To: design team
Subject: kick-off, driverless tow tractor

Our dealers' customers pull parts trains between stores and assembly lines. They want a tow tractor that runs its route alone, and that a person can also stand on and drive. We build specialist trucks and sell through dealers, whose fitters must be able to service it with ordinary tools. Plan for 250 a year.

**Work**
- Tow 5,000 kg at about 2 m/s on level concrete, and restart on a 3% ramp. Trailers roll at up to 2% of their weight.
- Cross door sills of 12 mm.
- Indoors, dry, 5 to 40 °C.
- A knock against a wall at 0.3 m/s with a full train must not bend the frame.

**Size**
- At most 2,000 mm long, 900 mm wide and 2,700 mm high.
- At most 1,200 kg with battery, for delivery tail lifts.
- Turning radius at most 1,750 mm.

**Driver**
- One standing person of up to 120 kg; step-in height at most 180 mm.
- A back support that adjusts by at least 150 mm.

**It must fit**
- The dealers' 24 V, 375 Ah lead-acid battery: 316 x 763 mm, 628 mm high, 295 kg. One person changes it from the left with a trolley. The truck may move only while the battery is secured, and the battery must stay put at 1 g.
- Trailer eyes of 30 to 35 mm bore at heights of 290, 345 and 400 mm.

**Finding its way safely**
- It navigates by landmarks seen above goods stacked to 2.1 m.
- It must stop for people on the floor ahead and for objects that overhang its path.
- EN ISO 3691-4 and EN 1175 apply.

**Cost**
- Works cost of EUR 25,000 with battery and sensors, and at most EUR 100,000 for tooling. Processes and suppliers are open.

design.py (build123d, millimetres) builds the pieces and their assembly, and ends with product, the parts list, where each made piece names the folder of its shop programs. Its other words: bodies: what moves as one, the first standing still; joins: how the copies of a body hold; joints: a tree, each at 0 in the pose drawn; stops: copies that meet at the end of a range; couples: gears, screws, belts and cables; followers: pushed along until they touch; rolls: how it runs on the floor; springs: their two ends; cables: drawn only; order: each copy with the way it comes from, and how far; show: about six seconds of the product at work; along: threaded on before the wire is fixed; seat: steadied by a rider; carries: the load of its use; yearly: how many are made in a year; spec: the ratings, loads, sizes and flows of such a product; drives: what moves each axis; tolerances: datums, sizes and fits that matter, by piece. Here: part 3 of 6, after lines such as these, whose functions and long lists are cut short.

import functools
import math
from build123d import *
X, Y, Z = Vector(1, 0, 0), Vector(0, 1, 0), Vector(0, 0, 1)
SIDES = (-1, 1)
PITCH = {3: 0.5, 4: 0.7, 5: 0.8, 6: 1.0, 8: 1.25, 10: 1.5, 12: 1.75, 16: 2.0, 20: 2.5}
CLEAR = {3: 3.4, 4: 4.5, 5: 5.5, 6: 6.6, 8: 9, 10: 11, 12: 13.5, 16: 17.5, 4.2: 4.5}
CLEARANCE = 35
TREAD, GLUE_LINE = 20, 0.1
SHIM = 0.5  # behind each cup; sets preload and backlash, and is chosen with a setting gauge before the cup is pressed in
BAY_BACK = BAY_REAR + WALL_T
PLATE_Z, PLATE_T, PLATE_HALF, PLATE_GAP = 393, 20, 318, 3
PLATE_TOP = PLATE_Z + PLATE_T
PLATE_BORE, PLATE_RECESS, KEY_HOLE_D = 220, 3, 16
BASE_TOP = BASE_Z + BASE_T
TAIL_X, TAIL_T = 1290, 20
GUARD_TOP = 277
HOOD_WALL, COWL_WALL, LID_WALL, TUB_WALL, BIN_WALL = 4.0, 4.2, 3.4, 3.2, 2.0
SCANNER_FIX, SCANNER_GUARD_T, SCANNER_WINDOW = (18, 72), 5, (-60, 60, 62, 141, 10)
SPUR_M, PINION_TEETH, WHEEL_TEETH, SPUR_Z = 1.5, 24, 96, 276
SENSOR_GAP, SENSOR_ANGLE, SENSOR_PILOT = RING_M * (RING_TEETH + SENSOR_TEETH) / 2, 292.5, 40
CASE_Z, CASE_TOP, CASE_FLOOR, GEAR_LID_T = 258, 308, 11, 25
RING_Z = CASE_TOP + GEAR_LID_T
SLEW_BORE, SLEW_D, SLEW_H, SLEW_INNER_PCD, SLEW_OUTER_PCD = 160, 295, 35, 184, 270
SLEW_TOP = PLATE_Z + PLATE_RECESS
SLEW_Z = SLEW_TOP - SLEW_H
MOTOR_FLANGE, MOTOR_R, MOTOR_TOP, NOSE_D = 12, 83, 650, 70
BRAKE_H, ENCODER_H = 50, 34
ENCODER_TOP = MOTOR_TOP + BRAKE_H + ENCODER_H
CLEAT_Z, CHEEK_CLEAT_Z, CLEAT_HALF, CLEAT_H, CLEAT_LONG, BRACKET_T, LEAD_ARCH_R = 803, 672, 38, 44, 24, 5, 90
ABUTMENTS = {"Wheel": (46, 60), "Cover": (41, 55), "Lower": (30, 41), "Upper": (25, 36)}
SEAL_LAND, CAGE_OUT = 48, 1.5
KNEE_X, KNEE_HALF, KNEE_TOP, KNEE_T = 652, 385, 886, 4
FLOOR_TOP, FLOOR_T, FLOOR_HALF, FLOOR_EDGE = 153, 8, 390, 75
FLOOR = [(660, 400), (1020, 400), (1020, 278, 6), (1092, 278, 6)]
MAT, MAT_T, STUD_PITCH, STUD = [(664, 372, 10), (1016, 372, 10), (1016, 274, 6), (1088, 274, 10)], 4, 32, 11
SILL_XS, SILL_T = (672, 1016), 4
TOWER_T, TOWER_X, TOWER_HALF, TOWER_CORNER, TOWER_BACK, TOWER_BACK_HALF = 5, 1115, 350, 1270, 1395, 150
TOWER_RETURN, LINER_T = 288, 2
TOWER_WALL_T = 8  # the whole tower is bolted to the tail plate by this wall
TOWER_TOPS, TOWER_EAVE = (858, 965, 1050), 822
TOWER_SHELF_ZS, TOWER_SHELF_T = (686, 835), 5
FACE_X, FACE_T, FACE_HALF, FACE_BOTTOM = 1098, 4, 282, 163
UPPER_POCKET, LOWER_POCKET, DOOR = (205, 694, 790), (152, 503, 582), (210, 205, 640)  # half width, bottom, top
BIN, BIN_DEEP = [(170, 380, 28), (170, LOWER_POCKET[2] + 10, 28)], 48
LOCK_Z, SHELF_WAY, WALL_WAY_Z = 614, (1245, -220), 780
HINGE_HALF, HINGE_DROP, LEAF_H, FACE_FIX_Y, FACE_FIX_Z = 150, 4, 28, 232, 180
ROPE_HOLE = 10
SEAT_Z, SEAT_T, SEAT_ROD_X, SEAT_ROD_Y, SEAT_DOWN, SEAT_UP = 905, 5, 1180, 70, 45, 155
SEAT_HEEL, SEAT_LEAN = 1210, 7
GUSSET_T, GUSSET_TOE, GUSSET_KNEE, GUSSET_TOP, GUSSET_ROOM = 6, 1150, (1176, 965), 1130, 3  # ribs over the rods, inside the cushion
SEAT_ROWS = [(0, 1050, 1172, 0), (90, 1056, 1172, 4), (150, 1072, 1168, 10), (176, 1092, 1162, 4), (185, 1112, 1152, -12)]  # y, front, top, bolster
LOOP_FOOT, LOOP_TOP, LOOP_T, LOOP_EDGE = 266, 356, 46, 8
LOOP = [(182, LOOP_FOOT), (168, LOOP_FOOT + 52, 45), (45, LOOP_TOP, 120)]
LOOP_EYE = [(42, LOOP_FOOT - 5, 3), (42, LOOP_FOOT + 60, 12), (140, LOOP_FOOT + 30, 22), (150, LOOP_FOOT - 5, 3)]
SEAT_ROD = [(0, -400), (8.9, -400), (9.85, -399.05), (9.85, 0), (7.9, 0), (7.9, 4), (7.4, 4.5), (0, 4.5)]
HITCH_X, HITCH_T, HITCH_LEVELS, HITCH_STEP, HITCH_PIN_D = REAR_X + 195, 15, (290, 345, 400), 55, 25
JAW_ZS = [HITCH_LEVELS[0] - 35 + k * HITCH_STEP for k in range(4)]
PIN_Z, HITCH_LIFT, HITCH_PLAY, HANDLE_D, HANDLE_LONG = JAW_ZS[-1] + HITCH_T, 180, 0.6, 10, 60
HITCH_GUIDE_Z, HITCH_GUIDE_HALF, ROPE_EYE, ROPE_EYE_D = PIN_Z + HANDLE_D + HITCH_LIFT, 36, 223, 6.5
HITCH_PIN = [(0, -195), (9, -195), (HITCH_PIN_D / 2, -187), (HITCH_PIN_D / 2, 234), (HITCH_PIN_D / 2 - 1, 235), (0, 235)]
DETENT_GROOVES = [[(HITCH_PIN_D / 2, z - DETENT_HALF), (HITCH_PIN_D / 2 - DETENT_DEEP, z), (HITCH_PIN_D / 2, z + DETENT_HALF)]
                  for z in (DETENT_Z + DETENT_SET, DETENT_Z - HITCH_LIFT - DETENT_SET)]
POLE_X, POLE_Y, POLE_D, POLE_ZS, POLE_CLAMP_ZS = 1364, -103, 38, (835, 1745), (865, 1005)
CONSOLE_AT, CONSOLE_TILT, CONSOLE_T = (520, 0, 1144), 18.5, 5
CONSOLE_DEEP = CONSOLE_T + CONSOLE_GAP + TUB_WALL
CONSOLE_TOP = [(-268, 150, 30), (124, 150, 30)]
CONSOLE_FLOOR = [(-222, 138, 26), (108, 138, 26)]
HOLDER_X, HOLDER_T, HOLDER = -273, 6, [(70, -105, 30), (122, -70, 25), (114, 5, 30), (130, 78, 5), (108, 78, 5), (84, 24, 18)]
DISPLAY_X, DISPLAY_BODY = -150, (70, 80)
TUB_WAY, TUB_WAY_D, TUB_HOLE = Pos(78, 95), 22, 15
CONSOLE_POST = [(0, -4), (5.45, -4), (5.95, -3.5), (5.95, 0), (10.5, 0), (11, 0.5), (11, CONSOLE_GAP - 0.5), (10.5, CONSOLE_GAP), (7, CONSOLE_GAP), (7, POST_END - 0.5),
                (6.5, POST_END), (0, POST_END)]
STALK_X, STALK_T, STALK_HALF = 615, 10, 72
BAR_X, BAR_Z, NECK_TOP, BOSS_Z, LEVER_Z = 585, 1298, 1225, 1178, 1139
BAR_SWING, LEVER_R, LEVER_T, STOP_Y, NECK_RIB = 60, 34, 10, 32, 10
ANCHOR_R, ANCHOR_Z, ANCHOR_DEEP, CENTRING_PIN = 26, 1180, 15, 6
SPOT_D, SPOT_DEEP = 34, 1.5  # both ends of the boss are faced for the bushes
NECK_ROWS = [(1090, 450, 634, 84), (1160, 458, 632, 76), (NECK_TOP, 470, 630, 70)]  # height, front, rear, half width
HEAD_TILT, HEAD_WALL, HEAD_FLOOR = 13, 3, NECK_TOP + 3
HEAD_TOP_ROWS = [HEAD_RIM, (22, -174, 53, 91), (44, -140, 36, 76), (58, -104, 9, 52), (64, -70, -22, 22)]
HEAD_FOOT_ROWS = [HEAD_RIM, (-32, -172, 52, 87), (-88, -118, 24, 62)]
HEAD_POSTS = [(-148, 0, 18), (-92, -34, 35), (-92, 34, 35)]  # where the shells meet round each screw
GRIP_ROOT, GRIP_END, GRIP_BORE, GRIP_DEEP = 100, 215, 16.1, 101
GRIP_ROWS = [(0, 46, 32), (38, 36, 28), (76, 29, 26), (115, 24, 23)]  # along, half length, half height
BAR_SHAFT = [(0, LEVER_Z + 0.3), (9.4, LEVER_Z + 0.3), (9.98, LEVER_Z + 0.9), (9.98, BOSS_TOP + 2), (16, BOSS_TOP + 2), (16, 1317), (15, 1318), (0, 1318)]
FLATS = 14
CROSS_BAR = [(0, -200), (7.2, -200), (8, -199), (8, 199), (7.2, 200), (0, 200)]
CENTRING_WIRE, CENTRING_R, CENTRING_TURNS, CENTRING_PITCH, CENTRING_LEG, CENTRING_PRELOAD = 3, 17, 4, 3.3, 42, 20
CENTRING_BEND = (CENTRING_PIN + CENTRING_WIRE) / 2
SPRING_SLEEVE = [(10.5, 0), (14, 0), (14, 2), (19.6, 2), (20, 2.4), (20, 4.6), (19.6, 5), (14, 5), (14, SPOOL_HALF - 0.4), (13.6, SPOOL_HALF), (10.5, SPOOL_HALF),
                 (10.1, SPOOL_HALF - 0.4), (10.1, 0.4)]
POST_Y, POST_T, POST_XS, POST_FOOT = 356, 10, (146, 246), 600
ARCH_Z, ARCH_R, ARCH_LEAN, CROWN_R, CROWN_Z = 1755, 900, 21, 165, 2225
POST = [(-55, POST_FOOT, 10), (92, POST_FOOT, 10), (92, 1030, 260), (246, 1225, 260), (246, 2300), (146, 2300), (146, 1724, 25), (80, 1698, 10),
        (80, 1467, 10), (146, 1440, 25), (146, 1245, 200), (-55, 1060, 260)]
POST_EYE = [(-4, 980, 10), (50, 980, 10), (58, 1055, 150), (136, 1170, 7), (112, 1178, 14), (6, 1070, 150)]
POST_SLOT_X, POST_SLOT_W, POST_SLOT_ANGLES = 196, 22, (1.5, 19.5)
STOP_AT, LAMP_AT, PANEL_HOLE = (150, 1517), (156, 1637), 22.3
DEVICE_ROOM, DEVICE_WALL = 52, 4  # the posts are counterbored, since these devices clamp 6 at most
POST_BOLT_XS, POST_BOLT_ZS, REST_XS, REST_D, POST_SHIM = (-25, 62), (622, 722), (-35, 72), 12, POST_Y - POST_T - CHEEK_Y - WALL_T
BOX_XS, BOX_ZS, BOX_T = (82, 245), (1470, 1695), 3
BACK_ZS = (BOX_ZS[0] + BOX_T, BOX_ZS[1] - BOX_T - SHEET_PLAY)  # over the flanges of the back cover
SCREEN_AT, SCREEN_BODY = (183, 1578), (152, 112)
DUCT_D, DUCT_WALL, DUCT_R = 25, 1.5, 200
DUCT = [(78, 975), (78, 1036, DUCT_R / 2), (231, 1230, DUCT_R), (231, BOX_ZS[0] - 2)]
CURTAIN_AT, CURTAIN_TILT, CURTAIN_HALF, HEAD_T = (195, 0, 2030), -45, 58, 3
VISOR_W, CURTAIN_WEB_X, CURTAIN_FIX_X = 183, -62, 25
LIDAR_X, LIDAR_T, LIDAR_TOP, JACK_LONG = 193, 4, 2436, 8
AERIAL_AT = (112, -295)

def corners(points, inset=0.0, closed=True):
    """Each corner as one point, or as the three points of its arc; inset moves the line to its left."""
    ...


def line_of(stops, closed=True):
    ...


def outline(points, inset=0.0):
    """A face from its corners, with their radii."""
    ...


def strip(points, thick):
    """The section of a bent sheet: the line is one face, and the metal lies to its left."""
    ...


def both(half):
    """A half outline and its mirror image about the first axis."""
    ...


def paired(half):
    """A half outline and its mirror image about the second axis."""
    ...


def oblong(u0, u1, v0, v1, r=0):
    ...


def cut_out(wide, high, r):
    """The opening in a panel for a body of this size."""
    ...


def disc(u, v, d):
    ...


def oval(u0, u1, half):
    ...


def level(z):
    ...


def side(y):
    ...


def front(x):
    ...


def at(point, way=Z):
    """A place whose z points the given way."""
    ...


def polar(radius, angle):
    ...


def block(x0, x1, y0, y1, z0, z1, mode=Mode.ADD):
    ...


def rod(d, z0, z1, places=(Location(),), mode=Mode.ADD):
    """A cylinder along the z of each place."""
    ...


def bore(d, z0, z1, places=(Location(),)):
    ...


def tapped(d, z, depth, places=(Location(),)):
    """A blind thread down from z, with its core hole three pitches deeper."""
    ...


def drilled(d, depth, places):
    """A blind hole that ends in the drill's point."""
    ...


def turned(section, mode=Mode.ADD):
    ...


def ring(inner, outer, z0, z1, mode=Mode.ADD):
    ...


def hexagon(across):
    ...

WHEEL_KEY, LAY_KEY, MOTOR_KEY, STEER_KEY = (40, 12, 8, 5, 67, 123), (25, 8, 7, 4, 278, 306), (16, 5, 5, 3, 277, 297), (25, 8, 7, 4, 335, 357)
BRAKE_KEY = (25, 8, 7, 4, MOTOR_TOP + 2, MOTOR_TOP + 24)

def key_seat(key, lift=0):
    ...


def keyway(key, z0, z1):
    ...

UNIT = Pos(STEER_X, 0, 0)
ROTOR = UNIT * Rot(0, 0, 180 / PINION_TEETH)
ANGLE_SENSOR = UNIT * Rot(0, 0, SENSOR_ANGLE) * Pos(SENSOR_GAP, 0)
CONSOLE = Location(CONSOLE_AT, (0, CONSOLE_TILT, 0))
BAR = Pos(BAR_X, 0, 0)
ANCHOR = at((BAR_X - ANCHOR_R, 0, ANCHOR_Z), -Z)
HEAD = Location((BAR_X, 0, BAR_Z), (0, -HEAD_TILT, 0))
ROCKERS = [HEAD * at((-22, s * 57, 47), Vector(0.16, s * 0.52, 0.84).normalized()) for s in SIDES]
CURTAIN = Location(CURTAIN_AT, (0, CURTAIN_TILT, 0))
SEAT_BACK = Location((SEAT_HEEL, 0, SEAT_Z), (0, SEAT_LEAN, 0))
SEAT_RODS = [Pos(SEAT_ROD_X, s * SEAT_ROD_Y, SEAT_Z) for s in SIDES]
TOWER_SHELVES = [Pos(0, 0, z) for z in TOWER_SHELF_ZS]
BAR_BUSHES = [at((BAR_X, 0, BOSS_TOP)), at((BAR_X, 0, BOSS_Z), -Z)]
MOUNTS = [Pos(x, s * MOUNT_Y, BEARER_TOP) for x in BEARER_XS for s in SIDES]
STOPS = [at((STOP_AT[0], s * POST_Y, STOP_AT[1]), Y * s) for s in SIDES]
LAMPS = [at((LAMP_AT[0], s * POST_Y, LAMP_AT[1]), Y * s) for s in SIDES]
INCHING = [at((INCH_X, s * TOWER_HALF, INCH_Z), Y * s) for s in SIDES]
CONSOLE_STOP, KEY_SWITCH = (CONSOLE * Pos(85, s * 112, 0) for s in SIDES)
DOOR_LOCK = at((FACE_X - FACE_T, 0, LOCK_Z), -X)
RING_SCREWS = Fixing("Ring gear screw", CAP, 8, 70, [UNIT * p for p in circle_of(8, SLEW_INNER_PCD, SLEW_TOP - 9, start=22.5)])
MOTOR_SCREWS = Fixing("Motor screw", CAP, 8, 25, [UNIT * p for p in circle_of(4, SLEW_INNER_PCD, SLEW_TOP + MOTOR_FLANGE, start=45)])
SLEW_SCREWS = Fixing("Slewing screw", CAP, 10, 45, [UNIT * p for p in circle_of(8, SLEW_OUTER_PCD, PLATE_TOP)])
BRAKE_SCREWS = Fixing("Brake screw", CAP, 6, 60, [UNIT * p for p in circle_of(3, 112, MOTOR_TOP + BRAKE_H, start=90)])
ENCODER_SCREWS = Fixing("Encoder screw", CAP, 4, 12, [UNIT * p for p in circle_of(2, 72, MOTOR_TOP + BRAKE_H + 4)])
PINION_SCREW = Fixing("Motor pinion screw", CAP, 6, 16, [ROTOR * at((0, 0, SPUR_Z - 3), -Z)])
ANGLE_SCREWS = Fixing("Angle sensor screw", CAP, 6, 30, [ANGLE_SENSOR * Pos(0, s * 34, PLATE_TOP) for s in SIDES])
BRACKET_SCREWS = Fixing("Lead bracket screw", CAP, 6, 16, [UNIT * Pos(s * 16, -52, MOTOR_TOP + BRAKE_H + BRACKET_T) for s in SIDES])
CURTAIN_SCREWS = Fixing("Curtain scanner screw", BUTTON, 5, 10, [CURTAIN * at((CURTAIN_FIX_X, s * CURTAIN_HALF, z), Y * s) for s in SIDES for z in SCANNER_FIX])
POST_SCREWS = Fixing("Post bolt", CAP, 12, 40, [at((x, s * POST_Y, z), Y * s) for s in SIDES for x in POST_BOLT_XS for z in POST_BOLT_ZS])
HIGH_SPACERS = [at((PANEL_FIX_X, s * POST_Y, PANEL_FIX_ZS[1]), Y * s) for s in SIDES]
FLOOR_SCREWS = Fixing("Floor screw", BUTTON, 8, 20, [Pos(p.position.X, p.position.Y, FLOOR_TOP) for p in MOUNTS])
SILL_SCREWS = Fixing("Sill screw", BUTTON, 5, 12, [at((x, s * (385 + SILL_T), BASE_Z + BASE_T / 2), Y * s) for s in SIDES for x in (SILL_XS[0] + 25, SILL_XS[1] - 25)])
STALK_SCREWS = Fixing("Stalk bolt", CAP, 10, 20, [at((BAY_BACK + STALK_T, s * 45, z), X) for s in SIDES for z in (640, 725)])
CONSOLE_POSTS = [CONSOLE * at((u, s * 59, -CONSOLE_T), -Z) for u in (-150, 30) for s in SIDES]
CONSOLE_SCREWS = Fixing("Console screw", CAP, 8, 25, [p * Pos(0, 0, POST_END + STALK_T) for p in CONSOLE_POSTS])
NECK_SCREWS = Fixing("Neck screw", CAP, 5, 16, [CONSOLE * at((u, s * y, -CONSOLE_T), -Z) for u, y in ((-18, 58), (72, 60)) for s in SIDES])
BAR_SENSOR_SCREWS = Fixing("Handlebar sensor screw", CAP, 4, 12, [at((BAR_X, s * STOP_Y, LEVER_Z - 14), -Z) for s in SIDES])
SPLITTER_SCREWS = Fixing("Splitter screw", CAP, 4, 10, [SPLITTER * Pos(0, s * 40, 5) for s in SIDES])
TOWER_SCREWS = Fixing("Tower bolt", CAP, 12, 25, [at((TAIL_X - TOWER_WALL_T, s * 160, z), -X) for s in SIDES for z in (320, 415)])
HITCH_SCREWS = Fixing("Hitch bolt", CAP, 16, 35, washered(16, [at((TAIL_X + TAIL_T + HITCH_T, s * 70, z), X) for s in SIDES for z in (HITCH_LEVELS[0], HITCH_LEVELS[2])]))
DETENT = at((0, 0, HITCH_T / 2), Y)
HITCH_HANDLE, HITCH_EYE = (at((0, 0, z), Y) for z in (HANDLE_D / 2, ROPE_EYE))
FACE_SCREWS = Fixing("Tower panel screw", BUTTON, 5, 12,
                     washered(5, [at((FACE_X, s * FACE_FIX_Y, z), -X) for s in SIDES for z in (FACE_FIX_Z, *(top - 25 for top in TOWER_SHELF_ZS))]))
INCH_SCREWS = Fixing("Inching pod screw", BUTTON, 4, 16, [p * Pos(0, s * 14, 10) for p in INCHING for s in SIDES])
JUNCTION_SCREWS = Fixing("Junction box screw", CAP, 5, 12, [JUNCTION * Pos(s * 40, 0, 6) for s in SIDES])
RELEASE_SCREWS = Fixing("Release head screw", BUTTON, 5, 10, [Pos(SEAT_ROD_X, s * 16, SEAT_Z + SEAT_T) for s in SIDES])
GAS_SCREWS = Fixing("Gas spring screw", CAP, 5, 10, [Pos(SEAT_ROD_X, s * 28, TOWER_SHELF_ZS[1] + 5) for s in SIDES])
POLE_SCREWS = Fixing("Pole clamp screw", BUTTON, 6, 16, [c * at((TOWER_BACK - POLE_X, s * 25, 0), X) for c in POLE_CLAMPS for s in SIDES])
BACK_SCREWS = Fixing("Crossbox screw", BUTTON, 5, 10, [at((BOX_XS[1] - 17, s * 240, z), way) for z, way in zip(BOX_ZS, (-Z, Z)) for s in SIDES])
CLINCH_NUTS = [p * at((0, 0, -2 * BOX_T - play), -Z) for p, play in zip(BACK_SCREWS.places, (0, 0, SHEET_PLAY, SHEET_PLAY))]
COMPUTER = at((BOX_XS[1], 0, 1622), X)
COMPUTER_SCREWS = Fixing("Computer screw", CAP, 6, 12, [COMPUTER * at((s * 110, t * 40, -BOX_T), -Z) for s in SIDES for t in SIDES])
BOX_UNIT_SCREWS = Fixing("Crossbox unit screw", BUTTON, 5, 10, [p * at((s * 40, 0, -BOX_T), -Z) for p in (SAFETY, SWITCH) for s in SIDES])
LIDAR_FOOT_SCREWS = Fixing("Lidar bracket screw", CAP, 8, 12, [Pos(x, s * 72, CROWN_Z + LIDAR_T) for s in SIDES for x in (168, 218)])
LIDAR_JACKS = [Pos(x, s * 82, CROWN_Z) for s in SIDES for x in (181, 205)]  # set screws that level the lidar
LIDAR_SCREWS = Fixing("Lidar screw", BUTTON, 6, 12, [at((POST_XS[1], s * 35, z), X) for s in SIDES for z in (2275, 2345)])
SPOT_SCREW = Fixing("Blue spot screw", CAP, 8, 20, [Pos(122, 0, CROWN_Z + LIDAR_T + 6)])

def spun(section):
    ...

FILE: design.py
def make_knee_cap():
    with BuildPart() as part:
        extrude(level(KNEE_TOP) * outline(both([(STALK_X + 20, STALK_HALF + 3, 4), (566, STALK_HALF + 3), (566, KNEE_HALF, 4), (KNEE_X, KNEE_HALF, 12)])), KNEE_T, dir=Z)
    return part.part


def make_floor_plate():
    with BuildPart() as part:
        extrude(front(600) * strip([(FLOOR_HALF, FLOOR_EDGE), (FLOOR_HALF, FLOOR_TOP, 2 * FLOOR_T), (-FLOOR_HALF, FLOOR_TOP, 2 * FLOOR_T), (-FLOOR_HALF, FLOOR_EDGE)], FLOOR_T), 600, dir=X)
        extrude(outline(both(FLOOR)), 200, dir=Z, mode=Mode.INTERSECT)
        extrude([side(-400) * oblong(738, 794, 108, 120, 5), side(-400) * oblong(925, 955, 108, 120, 5)], 800, dir=Y, mode=Mode.SUBTRACT)
        FLOOR_SCREWS.clear()
    return part.part


def make_mat():
    edge = outline(both(MAT), STUD + 2)
    grid = [Vector(MAT[0][0] + STUD_PITCH * (i + 0.75), STUD_PITCH * j) for i in range(13) for j in range(-11, 12)]
    studs = [p for p in grid if edge.is_inside(p) and all((p - Vector(m.position.X, m.position.Y)).length > 24 for m in MOUNTS)]
    stud = Solid.make_loft([level(z) * Wire.make_polygon([polar(r, 90 * k) for k in range(4)]) for z, r in ((0, STUD), (2, STUD - 2))], ruled=True)
    with BuildPart() as part:
        extrude(level(FLOOR_TOP) * outline(both(MAT)), MAT_T, dir=Z)
        add([Pos(p.X, p.Y, FLOOR_TOP + MAT_T) * stud for p in studs])
        bore(18, 0, 10, FLOOR_SCREWS.places)
    return part.part


def make_sill():
    with BuildPart() as part:
        extrude(side(-385) * oblong(*SILL_XS, CLEARANCE + 1, BASE_TOP + 2, 2), SILL_T, dir=-Y)
        SILL_SCREWS.clear()
    return part.part

# ======================================================================== Tower, seat, hitch and pole

def tower_line():
    half = [(TOWER_X, -TOWER_RETURN), (TOWER_X, -TOWER_HALF, 12), (TOWER_CORNER, -TOWER_HALF, 25), (TOWER_BACK, -TOWER_BACK_HALF, 25)]
    return both(half)


def tower_inside(x):
    """Half the width inside the tower's slanted walls."""
    run, rise = TOWER_BACK - TOWER_CORNER, TOWER_HALF - TOWER_BACK_HALF
    return TOWER_HALF - (x - TOWER_CORNER + TOWER_T * math.hypot(run, rise) / rise) * rise / run


def make_tower_shell():
    low, middle, high = TOWER_TOPS
    with BuildPart() as part:
        extrude(level(GUARD_TOP) * strip(tower_line(), TOWER_T), high - GUARD_TOP, dir=Z)
        extrude(side(-400) * outline([(1100, low), (1135, low, 20), (1250, middle), (1250, 1100), (1100, 1100)]), 800, dir=Y, mode=Mode.SUBTRACT)
        for s in SIDES:
            along = Vector(TOWER_BACK - TOWER_CORNER, -s * (TOWER_HALF - TOWER_BACK_HALF)).normalized()
            slant = Plane((TOWER_CORNER, s * TOWER_HALF, 0), along, along.cross(Z))
            cuts = [outline([(-40, middle), (20, middle), (215, high), (215, 1100), (-40, 1100)]),
                    outline([(78, 200), (78, 705, 40), (215, TOWER_EAVE), (260, TOWER_EAVE), (260, 200)]), disc(118, 805, 36)]
            extrude([slant * c for c in cuts], 40, both=True, mode=Mode.SUBTRACT)
        block(1360, 1400, -140, 140, 200, TOWER_EAVE, Mode.SUBTRACT)
        bore(12, 1, -10, INCHING)
        INCH_SCREWS.thread()
        POLE_SCREWS.clear()
    return part.part


def make_rope_guide():
    """The lip inside the tower's top edge that the hitch's pull rope runs through."""
    with BuildPart() as part:
        extrude(level(TOWER_TOPS[2]) * oblong(HITCH_X - 14, TOWER_BACK - TOWER_T, -30, 30), TOWER_T, dir=-Z)
        fillet(part.edges().filter_by(Axis.Z).group_by(Axis.X)[0], 12)
        bore(ROPE_HOLE, 0, -TOWER_T, [Pos(HITCH_X, 0, TOWER_TOPS[2])])
    return part.part


def make_tower_wall():
    half = tower_inside(TAIL_X)
    with BuildPart() as part:
        extrude(front(TAIL_X) * oblong(-half, half, GUARD_TOP + 3, TOWER_SHELF_ZS[1] + 10), TOWER_WALL_T, dir=-X)
        extrude(front(TAIL_X) * disc(POLE_Y, WALL_WAY_Z, 24), TOWER_WALL_T, dir=-X, mode=Mode.SUBTRACT)
        JUNCTION_SCREWS.thread()
        TOWER_SCREWS.clear()
    return part.part


def make_tower_shelf():
    """Guides the seat; its top is z = 0."""
    face, back, inside = FACE_X + FACE_T, TAIL_X - TOWER_WALL_T, TOWER_HALF - TOWER_T
    plan = [(face - 1, 255), (TOWER_X + 15, 255, 3), (TOWER_X + 15, inside), (TOWER_CORNER - 18, inside), (back, tower_inside(back) - 12)]
    with BuildPart() as part:
        extrude(side(-400) * strip([(back, 0), (face, 0, 11.5), (face, -38)], TOWER_SHELF_T), 800, dir=Y)
        extrude(level(-50) * outline(both(plan)), 60, dir=Z, mode=Mode.INTERSECT)
        bore(23, 0, -10, [Pos(SEAT_ROD_X, s * SEAT_ROD_Y) for s in SIDES])
        bore(30, 0, -10, [Pos(SEAT_ROD_X, 0)])
        bore(24, 0, -10, [Pos(*SHELF_WAY)])
        FACE_SCREWS.thread(TOWER_SHELVES[1])
        GAS_SCREWS.thread(TOWER_SHELVES[1])
    return part.part


def make_pocket_liner():
    low, high = TOWER_SHELF_ZS[0], TOWER_SHELF_ZS[1] - TOWER_SHELF_T
    with BuildPart() as part:
        extrude(level(low) * strip([(TOWER_X, -215), (1158, -215, 5), (1158, 215, 5), (TOWER_X, 215)], LINER_T), high - low, dir=Z)
    return part.part


def window(half, z0, z1, r):
    return front(FACE_X - 10) * oblong(-half, half, z0, z1, r)


def make_tower_panel():
    line = [(FACE_X + 30, FACE_HALF), (FACE_X, FACE_HALF, 20), (FACE_X, -FACE_HALF, 20), (FACE_X + 30, -FACE_HALF)]
    with BuildPart() as part:
        extrude(level(FACE_BOTTOM) * strip(line, FACE_T), TOWER_SHELF_ZS[1] - FACE_BOTTOM, dir=Z)
        extrude([window(*UPPER_POCKET, 28), window(DOOR[0] - 22, DOOR[1] + 8, DOOR[2] - 8, 15)], 20, dir=X, mode=Mode.SUBTRACT)
        extrude(window(HINGE_HALF + 1, DOOR[1] - HINGE_DROP - 7, DOOR[1] + 20, 2), 20, dir=X, mode=Mode.SUBTRACT)
        FACE_SCREWS.clear()
    return part.part


def make_tower_door():
    """Drops forward on its hinge, for the junction box and the gas spring."""
    with BuildPart() as part:
        extrude(front(FACE_X) * oblong(-DOOR[0], DOOR[0], *DOOR[1:], 22), FACE_T, dir=-X)
        extrude(window(*LOWER_POCKET, 28), 20, dir=X, mode=Mode.SUBTRACT)
        bore(PANEL_HOLE, 0, -FACE_T, [DOOR_LOCK])
    return part.part


@functools.cache
def bin_body(inset):
    with BuildPart() as part:
        extrude(front(FACE_X - 10) * outline(paired(BIN), inset), BIN_DEEP + 10 - inset, taper=5)
        fillet(part.faces().sort_by(Axis.X)[-1].edges(), 12 - inset)
    return part.part


def make_door_bin():
    """The pocket behind the door's opening."""
    outer, inner = bin_body(0), bin_body(BIN_WALL)
    with BuildPart() as part:
        add(outer)
        add(inner, mode=Mode.SUBTRACT)
        split(bisect_by=front(FACE_X + GLUE_LINE))
    return part.part


def back_at(z, ahead=0):
    """The x of the seat frame's back at this height, or of a face that far ahead of it."""
    lean = math.radians(SEAT_LEAN)
    return SEAT_HEEL + (z - SEAT_Z) * math.tan(lean) - ahead / math.cos(lean)


def make_seat_frame():
    """Pan, back and the steel core of the grab loop."""
    top, aft = SEAT_Z + LOOP_TOP + 10, SEAT_BACK.x_axis.direction
    shape = outline(paired([(158, -60), (158, LOOP_FOOT - 90, 60), (LOOP[0][0] + 1, LOOP_FOOT - 4, 40), *LOOP[1:]]), LOOP_EDGE)
    with BuildPart() as part:
        extrude(side(-200) * strip([(1085, SEAT_Z), (SEAT_HEEL, SEAT_Z, 11.5), (back_at(top), top)], SEAT_T), 400, dir=Y)
        extrude(SEAT_BACK * (front(-200) * shape), 240, dir=aft, mode=Mode.INTERSECT)
        extrude([SEAT_BACK * eye for eye in loop_eyes(LOOP_EDGE)], 40, dir=-aft, mode=Mode.SUBTRACT)
        bore(16, 0, 6, SEAT_RODS)
        RELEASE_SCREWS.clear()
    return part.part


def make_seat_rod():
    return spun(SEAT_ROD)


def gusset_edge(grown=0):
    """The free edge of a seat gusset, (x, z), from the back down to the pan."""
    base, top = SEAT_Z + SEAT_T, GUSSET_TOP + grown
    return [(back_at(top, SEAT_T + 8 + grown), top, 4), (GUSSET_KNEE[0] - grown, GUSSET_KNEE[1], 60), (GUSSET_TOE - grown, base + 14 + grown, 6), (GUSSET_TOE - grown, base)]


def make_seat_gusset():
    """Ties back and pan together over a rod; its heel is sniped for the frame's bend."""
    base = SEAT_Z + SEAT_T
    heel = [(back_at(base, SEAT_T + 8), base), (back_at(base + 8, SEAT_T), base + 8), (back_at(GUSSET_TOP, SEAT_T), GUSSET_TOP)]
    with BuildPart() as part:
        extrude(side(-GUSSET_T / 2) * outline(heel + gusset_edge()), GUSSET_T, dir=Y)
    return part.part


def gusset_slots():
    """Room in the cushion for the gussets and their welds, open to the back."""
    slot = outline([(SEAT_HEEL + 40, SEAT_Z + SEAT_T), (SEAT_HEEL + 40, GUSSET_TOP + GUSSET_ROOM), *gusset_edge(GUSSET_ROOM)])
    half = GUSSET_T / 2 + GUSSET_ROOM
    return [Solid.extrude(side(s * SEAT_ROD_Y - half) * slot, Y * 2 * half) for s in SIDES]


def cushion_body():
    base = SEAT_Z + SEAT_T

    def section(y, nose, top, bolster):
        return side(y) * outline([(nose, base, 10), (back_at(base, SEAT_T), base, 7), (back_at(top, SEAT_T), top, 8), (1166 - bolster, top, 22),
                                  (1136 - bolster, 1005 + bolster / 2, 42 - abs(y) / 9), (nose, 972 + bolster / 2, 18 - abs(y) / 18)])

    with BuildPart() as part:
        loft([section(-row[0], *row[1:]) for row in SEAT_ROWS[:0:-1]] + [section(*row) for row in SEAT_ROWS])
        extrude(side(-2.5) * outline([(1080, 982), (1140, 1000, 42), (1170, 1176), (1080, 1176)]), 5, dir=Y, mode=Mode.SUBTRACT)
    return part.part


def make_seat_cushion():
    """Integral-skin foam, with side bolsters and a centre seam."""
    body = cushion_body()
    with BuildPart() as part:
        add(body)
        add(gusset_slots(), mode=Mode.SUBTRACT)
    return part.part


def loop_eyes(grown=0):
    return [front(20) * outline([(s * y, *rest) for y, *rest in LOOP_EYE], -grown) for s in SIDES]


def make_seat_loop():
    """The padding of the grab loop on the backrest; z runs up the frame's back."""
    with BuildPart() as part:
        extrude(front(-SEAT_T) * outline(paired(LOOP)), LOOP_T, dir=-X)
        extrude(loop_eyes(), 100, dir=-X, mode=Mode.SUBTRACT)
        fillet([e for e in part.edges().filter_by(lambda e: e.bounding_box().size.X < 0.01) if e.center().Z > LOOP_FOOT + 0.01], LOOP_EDGE)
        extrude(front(-SEAT_T - LOOP_T) * oblong(-22, 22, LOOP_FOOT + 20, LOOP_FOOT + 68, 12), 3, dir=X, mode=Mode.SUBTRACT)
    return part.part


HITCH_ROOT = TAIL_X + TAIL_T + HITCH_T - HITCH_X


def make_hitch_plate():
    """Its tongue carries the pin's guide."""
    foot, top, tongue = JAW_ZS[0] - 12, PIN_Z + 12, HITCH_GUIDE_HALF + 8
    with BuildPart() as part:
        extrude(front(TAIL_X + TAIL_T) * outline(paired([(98, foot, 15), (98, top, 15), (tongue, top, 20), (tongue, HITCH_GUIDE_Z + HITCH_T + 10, 10)])), HITCH_T, dir=X)
        HITCH_SCREWS.clear()
    return part.part


def make_hitch_jaw():
    """For a pin of 25 and towing eyes of 30 to 35; the pin's axis is the origin."""
    with BuildPart() as part:
        extrude(outline(both([(HITCH_ROOT, 48), (45, 38, 34)])), HITCH_T, dir=Z)
        bore(HITCH_PIN_D + HITCH_PLAY, 0, HITCH_T)
    return part.part


def make_hitch_guide():
    """Guides the pin's upper end, stops its lift and holds the detent."""
    with BuildPart() as part:
        extrude(outline(both([(HITCH_ROOT, HITCH_GUIDE_HALF), (24, HITCH_GUIDE_HALF, 12)])), HITCH_T, dir=Z)
        bore(HITCH_PIN_D + HITCH_PLAY, 0, HITCH_T)
        bore(10, 0, HITCH_GUIDE_HALF, [DETENT])
    return part.part


def make_hitch_pin():
    """The upper groove holds it shut and the lower one open."""
    with BuildPart() as part:
        turned(HITCH_PIN)
        for groove in DETENT_GROOVES:
            turned(groove, Mode.SUBTRACT)
        bore(HANDLE_D, -HITCH_PIN_D, HITCH_PIN_D, [HITCH_HANDLE])
        bore(ROPE_EYE_D, -HITCH_PIN_D, HITCH_PIN_D, [HITCH_EYE])
    return part.part


def make_pole():
    with BuildPart() as part:
        ring(POLE_D - 4, POLE_D, *POLE_ZS)
    return part.part


# ======================================================================== Console and handlebar

def make_stalk():
    tip, heel = ((CONSOLE * Pos(u, 0, -CONSOLE_DEEP)).position for u in (-185, 0))
    knee = heel.Z - (STALK_X - heel.X) * math.tan(math.radians(CONSOLE_TILT))
    foot = BAY_BACK + STALK_T
    with BuildPart() as part:
        extrude(side(-STALK_HALF) * strip([(foot, 615), (foot, 775, 15), (STALK_X, 860, 25), (STALK_X, knee, 25), (tip.X, tip.Z)], STALK_T), 2 * STALK_HALF, dir=Y)
        STALK_SCREWS.clear()
        CONSOLE_SCREWS.clear()
    return part.part


def make_console_plate():
    with BuildPart() as part:
        extrude(outline(both(CONSOLE_TOP)), CONSOLE_T, dir=-Z)
        block(HOLDER_X, CONSOLE_TOP[0][0], -84, 84, -CONSOLE_T, 0)
        extrude([oblong(-45, 95, -42, 42, 15), Pos(DISPLAY_X, 0) * cut_out(*DISPLAY_BODY, 3)], CONSOLE_T, dir=-Z, mode=Mode.SUBTRACT)
        bore(PANEL_HOLE, 0, -CONSOLE_T, [CONSOLE.inverse() * p for p in (CONSOLE_STOP, KEY_SWITCH)])
        bore(12, 0, -CONSOLE_T, [CONSOLE.inverse() * p for p in CONSOLE_POSTS])
        NECK_SCREWS.clear(CONSOLE)
        SPLITTER_SCREWS.thread(CONSOLE)
    return part.part


def make_console_post():
    """Reaches through the tub, so that its screw clamps steel on steel."""
    with BuildPart() as part:
        turned(CONSOLE_POST)
        CONSOLE_SCREWS.blind(STALK_T, CONSOLE_POSTS[0])
    return part.part


@functools.cache
def tub_body(inset):
    def section(z):
        f = (-CONSOLE_T - z) / (CONSOLE_DEEP - CONSOLE_T)
        rows = [[a + (b - a) * f for a, b in zip(p, q)] for p, q in zip(CONSOLE_TOP, CONSOLE_FLOOR)]
        rows[0][0] += 0.12 * inset
        return level(z) * outline(both(rows), inset)

    with BuildPart() as part:
        loft([section(inset - CONSOLE_DEEP), section(10)], ruled=True)
        fillet(part.faces().sort_by(Axis.Z)[0].edges(), 16 - inset)
    return part.part


def make_console_tub():
    outer, inner = tub_body(0), tub_body(TUB_WALL)
    with BuildPart() as part:
        add(outer)
        add(inner, mode=Mode.SUBTRACT)
        split(bisect_by=level(-CONSOLE_T - 0.5), keep=Keep.BOTTOM)
        bore(TUB_HOLE, 0, -STALK_T - 2 * TUB_WALL, CONSOLE_SCREWS.seen(CONSOLE))
        bore(TUB_WAY_D, -CONSOLE_DEEP - 1, -CONSOLE_DEEP + 6, [TUB_WAY])
    return part.part


def egg(rows, inset=0):
    return [level(z) * oval(x0 + inset, x1 - inset, half - inset) for z, x0, x1, half in rows]


def neck_room():
    """The hollow, round the boss of the bushes, the two stop posts and their rib, the spring's anchor and the screw pads."""
    with BuildPart() as part:
        loft(egg([(1080, *NECK_ROWS[0][1:]), NECK_ROWS[1], (NECK_TOP - 8, *NECK_ROWS[2][1:])], 6))
        fillet(part.faces().sort_by(Axis.Z)[-1].edges(), 4)
        bore(42, BOSS_Z - SPOT_DEEP, NECK_TOP, [BAR])
        bore(14, LEVER_Z - 10, NECK_TOP, [Pos(BAR_X, s * STOP_Y) for s in SIDES])
        block(BAR_X - NECK_RIB / 2, BAR_X + NECK_RIB / 2, -100, 100, BOSS_Z, NECK_TOP, Mode.SUBTRACT)
        for s in SIDES:
            block(BAR_X - NECK_RIB / 2, BAR_X + NECK_RIB / 2, s * STOP_Y, s * 100, LEVER_Z - 4, BOSS_Z, Mode.SUBTRACT)
        extrude(level(ANCHOR_Z) * oblong(BAR_X - ANCHOR_R - 8, BAR_X, -8, 8, 8), 45, dir=Z, mode=Mode.SUBTRACT)
        bore(14, 0, -CONSOLE_T - 20, NECK_SCREWS.places)
    return part.part


def make_neck():
    room = neck_room()
    with BuildPart() as part:
        loft(egg(NECK_ROWS))
        add(room, mode=Mode.SUBTRACT)
        split(bisect_by=Plane(CONSOLE))
        bore(23, BOSS_Z, NECK_TOP, [BAR])
        bore(12, NECK_TOP - 12, NECK_TOP, [Pos(BAR_X - 45, 0)])
        bore(SPOT_D, 0, SPOT_DEEP, BAR_BUSHES)
        drilled(CENTRING_PIN, ANCHOR_DEEP - 0.3, [ANCHOR])
        NECK_SCREWS.blind(CONSOLE_T)
        BAR_SENSOR_SCREWS.blind(4)
    return part.part


def make_handlebar_shaft():
    with BuildPart() as part:
        turned(BAR_SHAFT)
        for s in SIDES:
            block(-12, 12, s * FLATS / 2, s * 12, LEVER_Z, LEVER_Z + LEVER_T - 0.2, Mode.SUBTRACT)
        bore(16.1, -20, 20, [at((0, 0, BAR_Z), Y)])
        bore(8, BAR_Z, BAR_SHAFT[-1][1])
        tapped(8, 0, 15, [at((0, 0, BAR_SHAFT[0][1]), -Z)])
    return part.part


def make_stop_lever():
    with BuildPart() as part:
        extrude(outline(both([(-LEVER_R - 9, 9, 8), (-18, 9, 4), (-10, 17, 8), (20, 17, 16)])), LEVER_T, dir=Z)
        with BuildPart(mode=Mode.PRIVATE) as hole:
            rod(20.1, 0, LEVER_T)
            block(-12, 12, -FLATS / 2 - 0.1, FLATS / 2 + 0.1, 0, LEVER_T, Mode.INTERSECT)
        add(hole.part, mode=Mode.SUBTRACT)
        bore(CENTRING_PIN, 0, LEVER_T, [Pos(-LEVER_R, 0)])
    return part.part


def make_spring_sleeve():
    return spun(SPRING_SLEEVE)


def make_centring_spring():
    high, half = CENTRING_TURNS * CENTRING_PITCH, CENTRING_WIRE / 2
    with BuildPart() as part:
        ring(2 * (CENTRING_R - half) - 0.1, 2 * (CENTRING_R + half) + 0.1, -half - 0.05, high + half + 0.05)
        for s, z in ((1, 0), (-1, high)):
            leg = line_of(corners([(-CENTRING_LEG, s * CENTRING_BEND), (-CENTRING_R, s * CENTRING_BEND, CENTRING_BEND), (-CENTRING_R, 0)], 0, False), False)
            sweep(front(-CENTRING_LEG) * disc(s * CENTRING_BEND, z, CENTRING_WIRE), Pos(0, 0, z) * leg)
    return part.part


def cone(x, y, z0, d0, z1, d1):
    return Solid.make_cone(d0 / 2, d1 / 2, abs(z1 - z0), Plane((x, y, z0), z_dir=Z * (z1 - z0)))


@functools.cache
def head_body(way, inset):
    """The upper (1) or the lower (-1) half of the head, in the frame of its seam, with the roots of the grips."""
    rows = HEAD_TOP_ROWS if way > 0 else HEAD_FOOT_ROWS
    leans = [0, *(math.atan((a[3] - b[3]) / (b[0] - a[0])) for a, b in zip(rows, [*rows[2:], rows[-1]]))]
    sections = [egg([(z - inset * math.sin(lean), *rest)], inset * math.cos(lean))[0] for (z, *rest), lean in zip(rows, leans)]
    end = GRIP_ROOT - inset
    with BuildPart() as part:
        loft(sections)
        for p in ROCKERS if way > 0 else [at((BAR_X, 0, HEAD_FLOOR), -Z)]:
            split(bisect_by=Plane(HEAD.inverse() * p).offset(-inset), keep=Keep.BOTTOM)
        loft([side(y) * oval(inset - a - ahead, a - inset, b - inset) for y, ahead, a, b in ((-110, 0, *GRIP_ROWS[0][1:]), (0, 30, 50, 34), (110, 0, *GRIP_ROWS[0][1:]))], ruled=True)
        extrude(front(-200) * outline(paired([(end, 0), (end - 2, way * 100)])), 300, dir=X, mode=Mode.INTERSECT)
    return part.part


def head_posts(way):
    """The screw posts of a shell, and the holes that are cored in them from outside."""
    if way > 0:
        return [cone(x, y, z, 8.4, 70, 9) - cone(x, y, z, 3.3, 70, 2.7) for x, y, z in HEAD_POSTS], []
    holes = [cone(x, y, z - HEAD_WALL, 10.5, -90, 14) + cone(x, y, z, CLEAR[4.2], -90, 7) for x, y, z in HEAD_POSTS]
    return [cone(x, y, z, 15, -90, 18.6) for x, y, z in HEAD_POSTS], holes


def head_ways():
    """Openings in the tray's floor: for the shaft, and an arc for the cables."""
    foot = (HEAD.inverse() * Pos(BAR_X, 0, HEAD_FLOOR + HEAD_WALL / 2)).position
    arc = (disc(0, 0, 102) - disc(0, 0, 76)) & oblong(-60, -17, -60, 60)
    return [Solid.extrude(Pos(foot.X, 0, -85) * f, Z * 36) for f in (disc(0, 0, 32.6), arc.face())]


def head_shell(way):
    outer, (posts, holes) = head_body(way, 0), head_posts(way)
    room, tips = head_body(way, HEAD_WALL) - posts, [post.split(Plane.XY) for post in posts if way < 0]
    with BuildPart() as part:
        add(outer)
        add(room, mode=Mode.SUBTRACT)
        bore(GRIP_BORE, -GRIP_ROOT - 1, GRIP_ROOT + 1, [at((0, 0, 0), Y)])
        if way > 0:
            bore(PANEL_HOLE, 1, -HEAD_WALL - 1, [HEAD.inverse() * p for p in ROCKERS])
        else:
            add(tips)
            add(holes + head_ways(), mode=Mode.SUBTRACT)
    return part.part


def make_head_cover():
    return head_shell(1)


def make_head_tray():
    return head_shell(-1)


def make_cross_bar():
    return spun(CROSS_BAR)


def make_grip():
    long = GRIP_END - GRIP_ROOT
    with BuildPart() as part:
        loft([level(z) * oval(-a, a, b) for z, a, b in GRIP_ROWS])
        fillet(part.faces().sort_by(Axis.Z)[-1].edges(), 7)
        bore(GRIP_BORE, 0, GRIP_DEEP)
        bore(16, long - 3, long)
    return part.part


def make_holder():
    with BuildPart() as part:
        extrude(front(HOLDER_X) * outline(paired(HOLDER)), HOLDER_T, dir=-X)
        extrude([front(HOLDER_X) * opening for opening in (oblong(-42, 42, -62, -32, 14), *(disc(s * 74, 2, 11) for s in SIDES))], HOLDER_T, dir=-X, mode=Mode.SUBTRACT)
    return part.part


# ======================================================================== Gantry

def arch_line():
    """The outer face of the right post, (y, z), from its foot to the middle of the crown."""
    lean = math.radians(ARCH_LEAN)
    knee = ARCH_Z + ARCH_R * math.tan(lean / 2)
    return [(POST_Y, POST_FOOT - 5), (POST_Y, knee, ARCH_R), (POST_Y - (CROWN_Z - knee) * math.tan(lean), CROWN_Z, CROWN_R), (0, CROWN_Z)]


def make_post_right():
    axis = Axis((0, POST_Y - ARCH_R, ARCH_Z), X)
    first, last = POST_SLOT_ANGLES
    slot = level(ARCH_Z) * oblong(POST_SLOT_X - POST_SLOT_W / 2, POST_SLOT_X + POST_SLOT_W / 2, POST_Y - 15, POST_Y + 5)
    ends = [Pos(axis.position) * Rot(a, 0, 0) * at((POST_SLOT_X, ARCH_R, 0), Y) for a in POST_SLOT_ANGLES]
    with BuildPart() as part:
        extrude(front(-100) * strip(arch_line(), POST_T), 400, dir=X)
        extrude(side(-10) * outline(POST), 400, dir=Y, mode=Mode.INTERSECT)
        extrude(side(POST_Y) * outline(POST_EYE), POST_T, dir=-Y, mode=Mode.SUBTRACT)
        revolve(slot.rotate(axis, first), axis, last - first, mode=Mode.SUBTRACT)
        bore(POST_SLOT_W, 5, -15, ends)
        bore(PANEL_HOLE, 1, -POST_T, [STOPS[1], LAMPS[1]])
        bore(DEVICE_ROOM, -DEVICE_WALL, -POST_T, [STOPS[1], LAMPS[1]])
        bore(8, 0, -POST_T, HIGH_SPACERS)
        POST_SCREWS.clear()
        LIDAR_FOOT_SCREWS.thread()
    return part.part


def make_post_left():
    right = make_post_right()
    with BuildPart() as part:
        mirror(right, about=Plane.XZ)
    return part.part


def make_post_shim():
    """Takes up the play that lets the gantry down over the cheeks; drawn as the left one."""
    with BuildPart() as part:
        extrude(side(POST_T - POST_Y) * oblong(POST_BOLT_XS[0] - 22, POST_BOLT_XS[1] + 22, POST_BOLT_ZS[0] - 20, POST_BOLT_ZS[1] + 30, 6), POST_SHIM, dir=Y)
        POST_SCREWS.clear()
    return part.part


def make_cable_duct():
    path = Plane.XZ * line_of(corners(DUCT, 0, False), False)
    with BuildPart() as part:
        sweep(level(DUCT[0][1]) * (disc(DUCT[0][0], 0, DUCT_D) - disc(DUCT[0][0], 0, DUCT_D - 2 * DUCT_WALL)), path)
    return part.part


def make_crossbox():
    (x0, x1), (z0, z1), half = BOX_XS, BOX_ZS, POST_Y - POST_T
    with BuildPart() as part:
        extrude(side(-half) * strip([(x1, z1), (x0, z1, 8), (x0, z0, 8), (x1, z0)], BOX_T), 2 * half, dir=Y)
        extrude(front(x0) * (Pos(*SCREEN_AT) * cut_out(*SCREEN_BODY, 2)), BOX_T, dir=X, mode=Mode.SUBTRACT)
        extrude([level(z0 - 1) * oblong(x1 - 30, x1 + 10, s * (half - 28), s * (half + 10), 4) for s in SIDES], 300, dir=Z, mode=Mode.SUBTRACT)
        bore(12.5, z1, z1 - BOX_T, [Pos(*AERIAL_AT)])
        BACK_SCREWS.clear()
    return part.part


def make_crossbox_back():
    """Stands on the box's lower flange; the upper screws draw the play shut."""
    x, (z0, z1), half = BOX_XS[1], BACK_ZS, POST_Y - POST_T - 1
    with BuildPart() as part:
        extrude(side(-half) * strip([(x - 28, z0), (x, z0, 6), (x, z1, 6), (x - 28, z1)], BOX_T), 2 * half, dir=Y)
        for s in SIDES:
            for z in (z0, z1):
                block(x - 40, x + 1, s * (half - 28), s * (half + 1), z - 12, z + 12, Mode.SUBTRACT)
        bore(40, 0, -BOX_T, [COMPUTER])
        COMPUTER_SCREWS.clear()
        BOX_UNIT_SCREWS.clear()
        bore(6.4, 0, -BOX_T, CLINCH_NUTS)
    return part.part


def in_curtain(x, z):
    p = (CURTAIN.inverse() * Pos(x, 0, z)).position
    return p.X, p.Z


def make_curtain_cheek():
    """Hangs under the crown; z is the scanner's axis. Drawn as the left one."""
    under = CROWN_Z - POST_T
    peak = in_curtain(POST_XS[0] - 10, under)
    cheek = [(CURTAIN_WEB_X, -45, 3), (-20, -45), (*in_curtain(268, 2070), 30), in_curtain(POST_XS[1] - 4, under), peak, (peak[0] - 10, VISOR_W), (45, VISOR_W), (45, 92, 12),
        (CURTAIN_WEB_X, 92, 3)]
    slot = Pos(CURTAIN_FIX_X, SCANNER_FIX[1]) * oblong(-6, 6, -CLEAR[5] / 2, CLEAR[5] / 2, CLEAR[5] / 2)  # the scanner tilts by 3 degrees either way
    with BuildPart() as part:
        extrude(side(-CURTAIN_HALF) * (outline(cheek) - oblong(2, 44, 32, 58, 6)), HEAD_T, dir=Y)
        CURTAIN_SCREWS.clear(CURTAIN)
        extrude(side(-CURTAIN_HALF) * slot, HEAD_T, dir=Y, mode=Mode.SUBTRACT)
    return part.part


def make_curtain_web():
    half = CURTAIN_HALF - HEAD_T
    with BuildPart() as part:
        extrude(front(CURTAIN_WEB_X) * oblong(-half, half, -42, 89), HEAD_T, dir=X)
    return part.part


def make_visor():
    with BuildPart() as part:
        extrude(front(-70) * strip([(72, VISOR_W - 24), (72, VISOR_W + HEAD_T, 6), (-72, VISOR_W + HEAD_T, 6), (-72, VISOR_W - 24)], HEAD_T), 135, dir=X)
        extrude(outline(both([(-70, 40, 15), (-40, 63), (-40, 80), (65, 80)])), 300, dir=Z, mode=Mode.INTERSECT)
    return part.part


def make_lidar_bracket():
    """Foot, back and roof in one; the back narrows where the beam passes."""
    x0, x1 = LIDAR_X - 53, POST_XS[1]
    with BuildPart() as part:
        extrude(side(-90) * strip([(105, CROWN_Z), (x1, CROWN_Z, 9), (x1, LIDAR_TOP, 9), (x0, LIDAR_TOP, 9), (x0, LIDAR_TOP - 30)], LIDAR_T), 180, dir=Y)
        for s in SIDES:
            block(100, 260, s * 56, s * 100, CROWN_Z + 20, 2500, Mode.SUBTRACT)
            block(x1 - 14, 260, s * 56, s * 100, CROWN_Z - 1, 2500, Mode.SUBTRACT)
            extrude(level(CROWN_Z) * oblong(60, 150, s * 22, s * 120, 5), LIDAR_T, dir=Z, mode=Mode.SUBTRACT)
            extrude(front(x1) * oblong(s * 12, s * 80, 2372, 2408, 5), LIDAR_T, dir=-X, mode=Mode.SUBTRACT)
        extrude(front(x1) * disc(0, 2275, 20), LIDAR_T, dir=-X, mode=Mode.SUBTRACT)
        LIDAR_FOOT_SCREWS.clear()
        bore(6, 0, LIDAR_T, LIDAR_JACKS)
        LIDAR_SCREWS.clear()
        SPOT_SCREW.clear()
    return part.part


# ======================================================================== Bought pieces

def thread(male, d, start, end, pitch=None):
    return {"male": male, "d": d, "pitch": pitch or PITCH[d], "from": list(start), "to": list(end)}


def tapped_for(fixing, frame, grip, depth=None, which=slice(None)):
    """The threads of a bought unit that take these screws."""
    depth = depth or fixing.length - grip + 2
    return [thread(False, fixing.d, (p * Pos(0, 0, -grip)).position, (p * Pos(0, 0, -grip - depth)).position) for p in fixing.seen(frame)[which]]


def sink(threads):
    for t in threads:
        a, b = Vector(t["from"]), Vector(t["to"])
        bore(t["d"], 0, (b - a).length, [at(a, (b - a).normalized())])


def tube(inner, outer, z0, z1):
    with BuildPart() as part:
        ring(inner, outer, z0, z1)
    return part.part


BEARINGS = {"32008": (40, 68, 19), "32007": (35, 62, 18), "32005": (25, 47, 15), "32004": (20, 42, 15), "6205": (25, 52, 15)}


@functools.cache
def make_bearing_ring(number, outer):
    d, big, width = BEARINGS[number]
    parting = d + 0.32 * (big - d)
    return tube(parting + 0.6, big, 0, width) if outer else tube(d, parting, 0, width)

def make_taper_ring(number, cup, back):
    """The cup, or the cone with its rollers and cage. back: the end, -1 or 1, at which the cup is thick and bears on its shoulder."""
    d, big, width = BEARINGS[number]
    low, high = (big / 2 - share * (big - d) / 2 for share in (0.42, 0.16)[::-back])
    end = width * (back > 0)
    with BuildPart() as part:
        turned([(low, 0), (big / 2, 0), (big / 2, width), (high, width)] if cup else [(d / 2, 0), (low - 0.05, 0), (high - 0.05, width), (d / 2, width)])
        if not cup:
            ring(d + 0.32 * (big - d), 2 * min(low, high) - 0.6, end, end + back * CAGE_OUT)
    return part.part


def make_nilos_ring():
    """Clamped under the cone; its rim runs on the cup."""
    return spun([(10.05, -0.3), (14.5, -0.3), (15.5, -0.8), (20.6, -0.8), (20.6, -0.05), (20.3, -0.05), (20.3, -0.5), (15.5, -0.5), (14.5, 0), (10.05, 0)])


TAPERS = {"Wheel": "32008", "Cover": "32007", "Lower": "32005", "Upper": "32004"}
SHIMS = {name: (ABUTMENTS[name][1], BEARINGS[number][1]) for name, number in TAPERS.items()}


def make_shim(name):
    return tube(SHIMS[name][0] + 0.2, SHIMS[name][1] - 0.2, 0, SHIM)


SLEW_THREADS = tapped_for(SLEW_SCREWS, UNIT, PLATE_T - PLATE_RECESS, SLEW_H)
SLEW_INNER_THREADS = tapped_for(MOTOR_SCREWS, UNIT, MOTOR_FLANGE)


def make_slewing_inner():
    with BuildPart() as part:
        ring(SLEW_BORE, 226, SLEW_Z, SLEW_TOP)
        ring(219, 230, SLEW_TOP - 1, SLEW_TOP, Mode.SUBTRACT)
        RING_SCREWS.clear(UNIT)
        bore(15, 0, 9, RING_SCREWS.seen(UNIT))
        sink(SLEW_INNER_THREADS)
    return part.part


def make_slewing_outer():
    with BuildPart() as part:
        ring(226.4, SLEW_D, SLEW_Z + 1, SLEW_TOP)
        sink(SLEW_THREADS)
    return part.part


MOTOR_THREADS = tapped_for(BRAKE_SCREWS, UNIT, BRAKE_H)
ROTOR_THREADS = tapped_for(PINION_SCREW, ROTOR, 2.5)
NOSE_SEAL_Z = CASE_TOP + 14
ROTOR_D, ROTOR_ZS, TERMINAL_R, STUD_ANGLE = 90, (450, 570), 106, 19
MOTOR_STUDS = [(*polar(94, 90 + k * STUD_ANGLE), 655) for k in (1, 0, -1)]  # M8, 31 apart, between barriers


def make_traction_motor():
    flange = SLEW_TOP + MOTOR_FLANGE
    with BuildPart() as part:
        turned([(12.55, CASE_TOP + 3), (34, CASE_TOP + 3), (34.97, CASE_TOP + 5), (34.97, RING_Z + 4), (71, RING_Z + 4), (72, RING_Z + 5), (72, SLEW_TOP), (102.5, SLEW_TOP),
                (102.5, flange), (MOTOR_R, flange), (MOTOR_R, MOTOR_TOP - 4), (MOTOR_R - 4, MOTOR_TOP), (12.55, MOTOR_TOP)])
        bore(ROTOR_D + 0.8, ROTOR_ZS[0] - 20, ROTOR_ZS[1] + 20)
        ring(65.2, 80, NOSE_SEAL_Z - 2, NOSE_SEAL_Z + 2, Mode.SUBTRACT)
        extrude([level(flange + 25) * (Rot(0, 0, 15 * k) * oblong(MOTOR_R - 7, MOTOR_R + 5, -3.5, 3.5)) for k in range(24)], 150, dir=Z, mode=Mode.SUBTRACT)
        revolve(Rot(0, 0, 90 - 1.5 * STUD_ANGLE - 1) * Plane.XZ.location * oblong(70, TERMINAL_R, 595, 640), Axis.Z, 3 * STUD_ANGLE + 2)
        extrude([level(640) * (Rot(0, 0, 90 + (k - 1.5) * STUD_ANGLE) * oblong(80, TERMINAL_R - 1, -1.2, 1.2)) for k in range(4)], 35, dir=Z)
        rod(8, 640, MOTOR_STUDS[0][2], [Pos(x, y) for x, y, _ in MOTOR_STUDS])
        MOTOR_SCREWS.clear(UNIT)
        sink(MOTOR_THREADS)
    return part.part


def make_traction_rotor():
    with BuildPart() as part:
        turned([(0, SPUR_Z - 0.5), (7.5, SPUR_Z - 0.5), (7.995, SPUR_Z), (7.995, SPUR_Z + 23), (12.5, SPUR_Z + 23), (12.5, MOTOR_TOP + 28), (6, MOTOR_TOP + 28),
                (6, ENCODER_TOP - 8), (0, ENCODER_TOP - 8)])
        rod(30, MOTOR_TOP + 0.3, BRAKE_KEY[4])
        ring(23.9, 30, BRAKE_KEY[5], BRAKE_KEY[5] + 1.3, Mode.SUBTRACT)
        rod(ROTOR_D, *ROTOR_ZS)
        key_seat(MOTOR_KEY)
        key_seat(BRAKE_KEY)
        sink(ROTOR_THREADS)
    return part.part


BRAKE_THREADS = tapped_for(ENCODER_SCREWS, UNIT, 4) + tapped_for(BRACKET_SCREWS, UNIT, BRACKET_T)


def make_brake():
    with BuildPart() as part:
        turned([(48.2, MOTOR_TOP), (64, MOTOR_TOP), (64, MOTOR_TOP + BRAKE_H), (19.5, MOTOR_TOP + BRAKE_H), (19.5, MOTOR_TOP + 14.2), (48.2, MOTOR_TOP + 14.2)])
        BRAKE_SCREWS.clear(UNIT)
        sink(BRAKE_THREADS)
    return part.part


def make_brake_disc():
    with BuildPart() as part:
        ring(25, 96, MOTOR_TOP + 3, MOTOR_TOP + 14)
        ring(25, 38, *BRAKE_KEY[4:])
        keyway(BRAKE_KEY, *BRAKE_KEY[4:])
    return part.part


def make_encoder():
    foot = MOTOR_TOP + BRAKE_H
    with BuildPart() as part:
        rod(58, foot, ENCODER_TOP)
        extrude(level(foot) * oblong(-42, 42, -9, 9, 6), 4, dir=Z)
        bore(12.1, foot, ENCODER_TOP - 7)
        ENCODER_SCREWS.clear(UNIT)
    return part.part


def make_magnet_screw():
    with BuildPart() as part:
        extrude(hexagon(18), 6, dir=Z)
        rod(8, 0, -12)
    return part.part


ANGLE_THREADS = tapped_for(ANGLE_SCREWS, ANGLE_SENSOR, PLATE_T, 10)


def make_angle_sensor():
    pilot = SENSOR_PILOT / 2 - 0.02
    with BuildPart() as part:
        turned([(5.05, SLEW_Z), (24, SLEW_Z), (24, PLATE_Z), (pilot, PLATE_Z), (pilot, PLATE_TOP + 4), (pilot - 1, PLATE_TOP + 5), (7, PLATE_TOP + 5), (7, PLATE_TOP + 17),
                (0, PLATE_TOP + 17), (0, SLEW_Z + 20), (5.05, SLEW_Z + 20)])
        extrude(level(PLATE_Z) * oblong(-22, 22, -42, 42, 14), 10, dir=-Z)
        sink(ANGLE_THREADS)
    return part.part
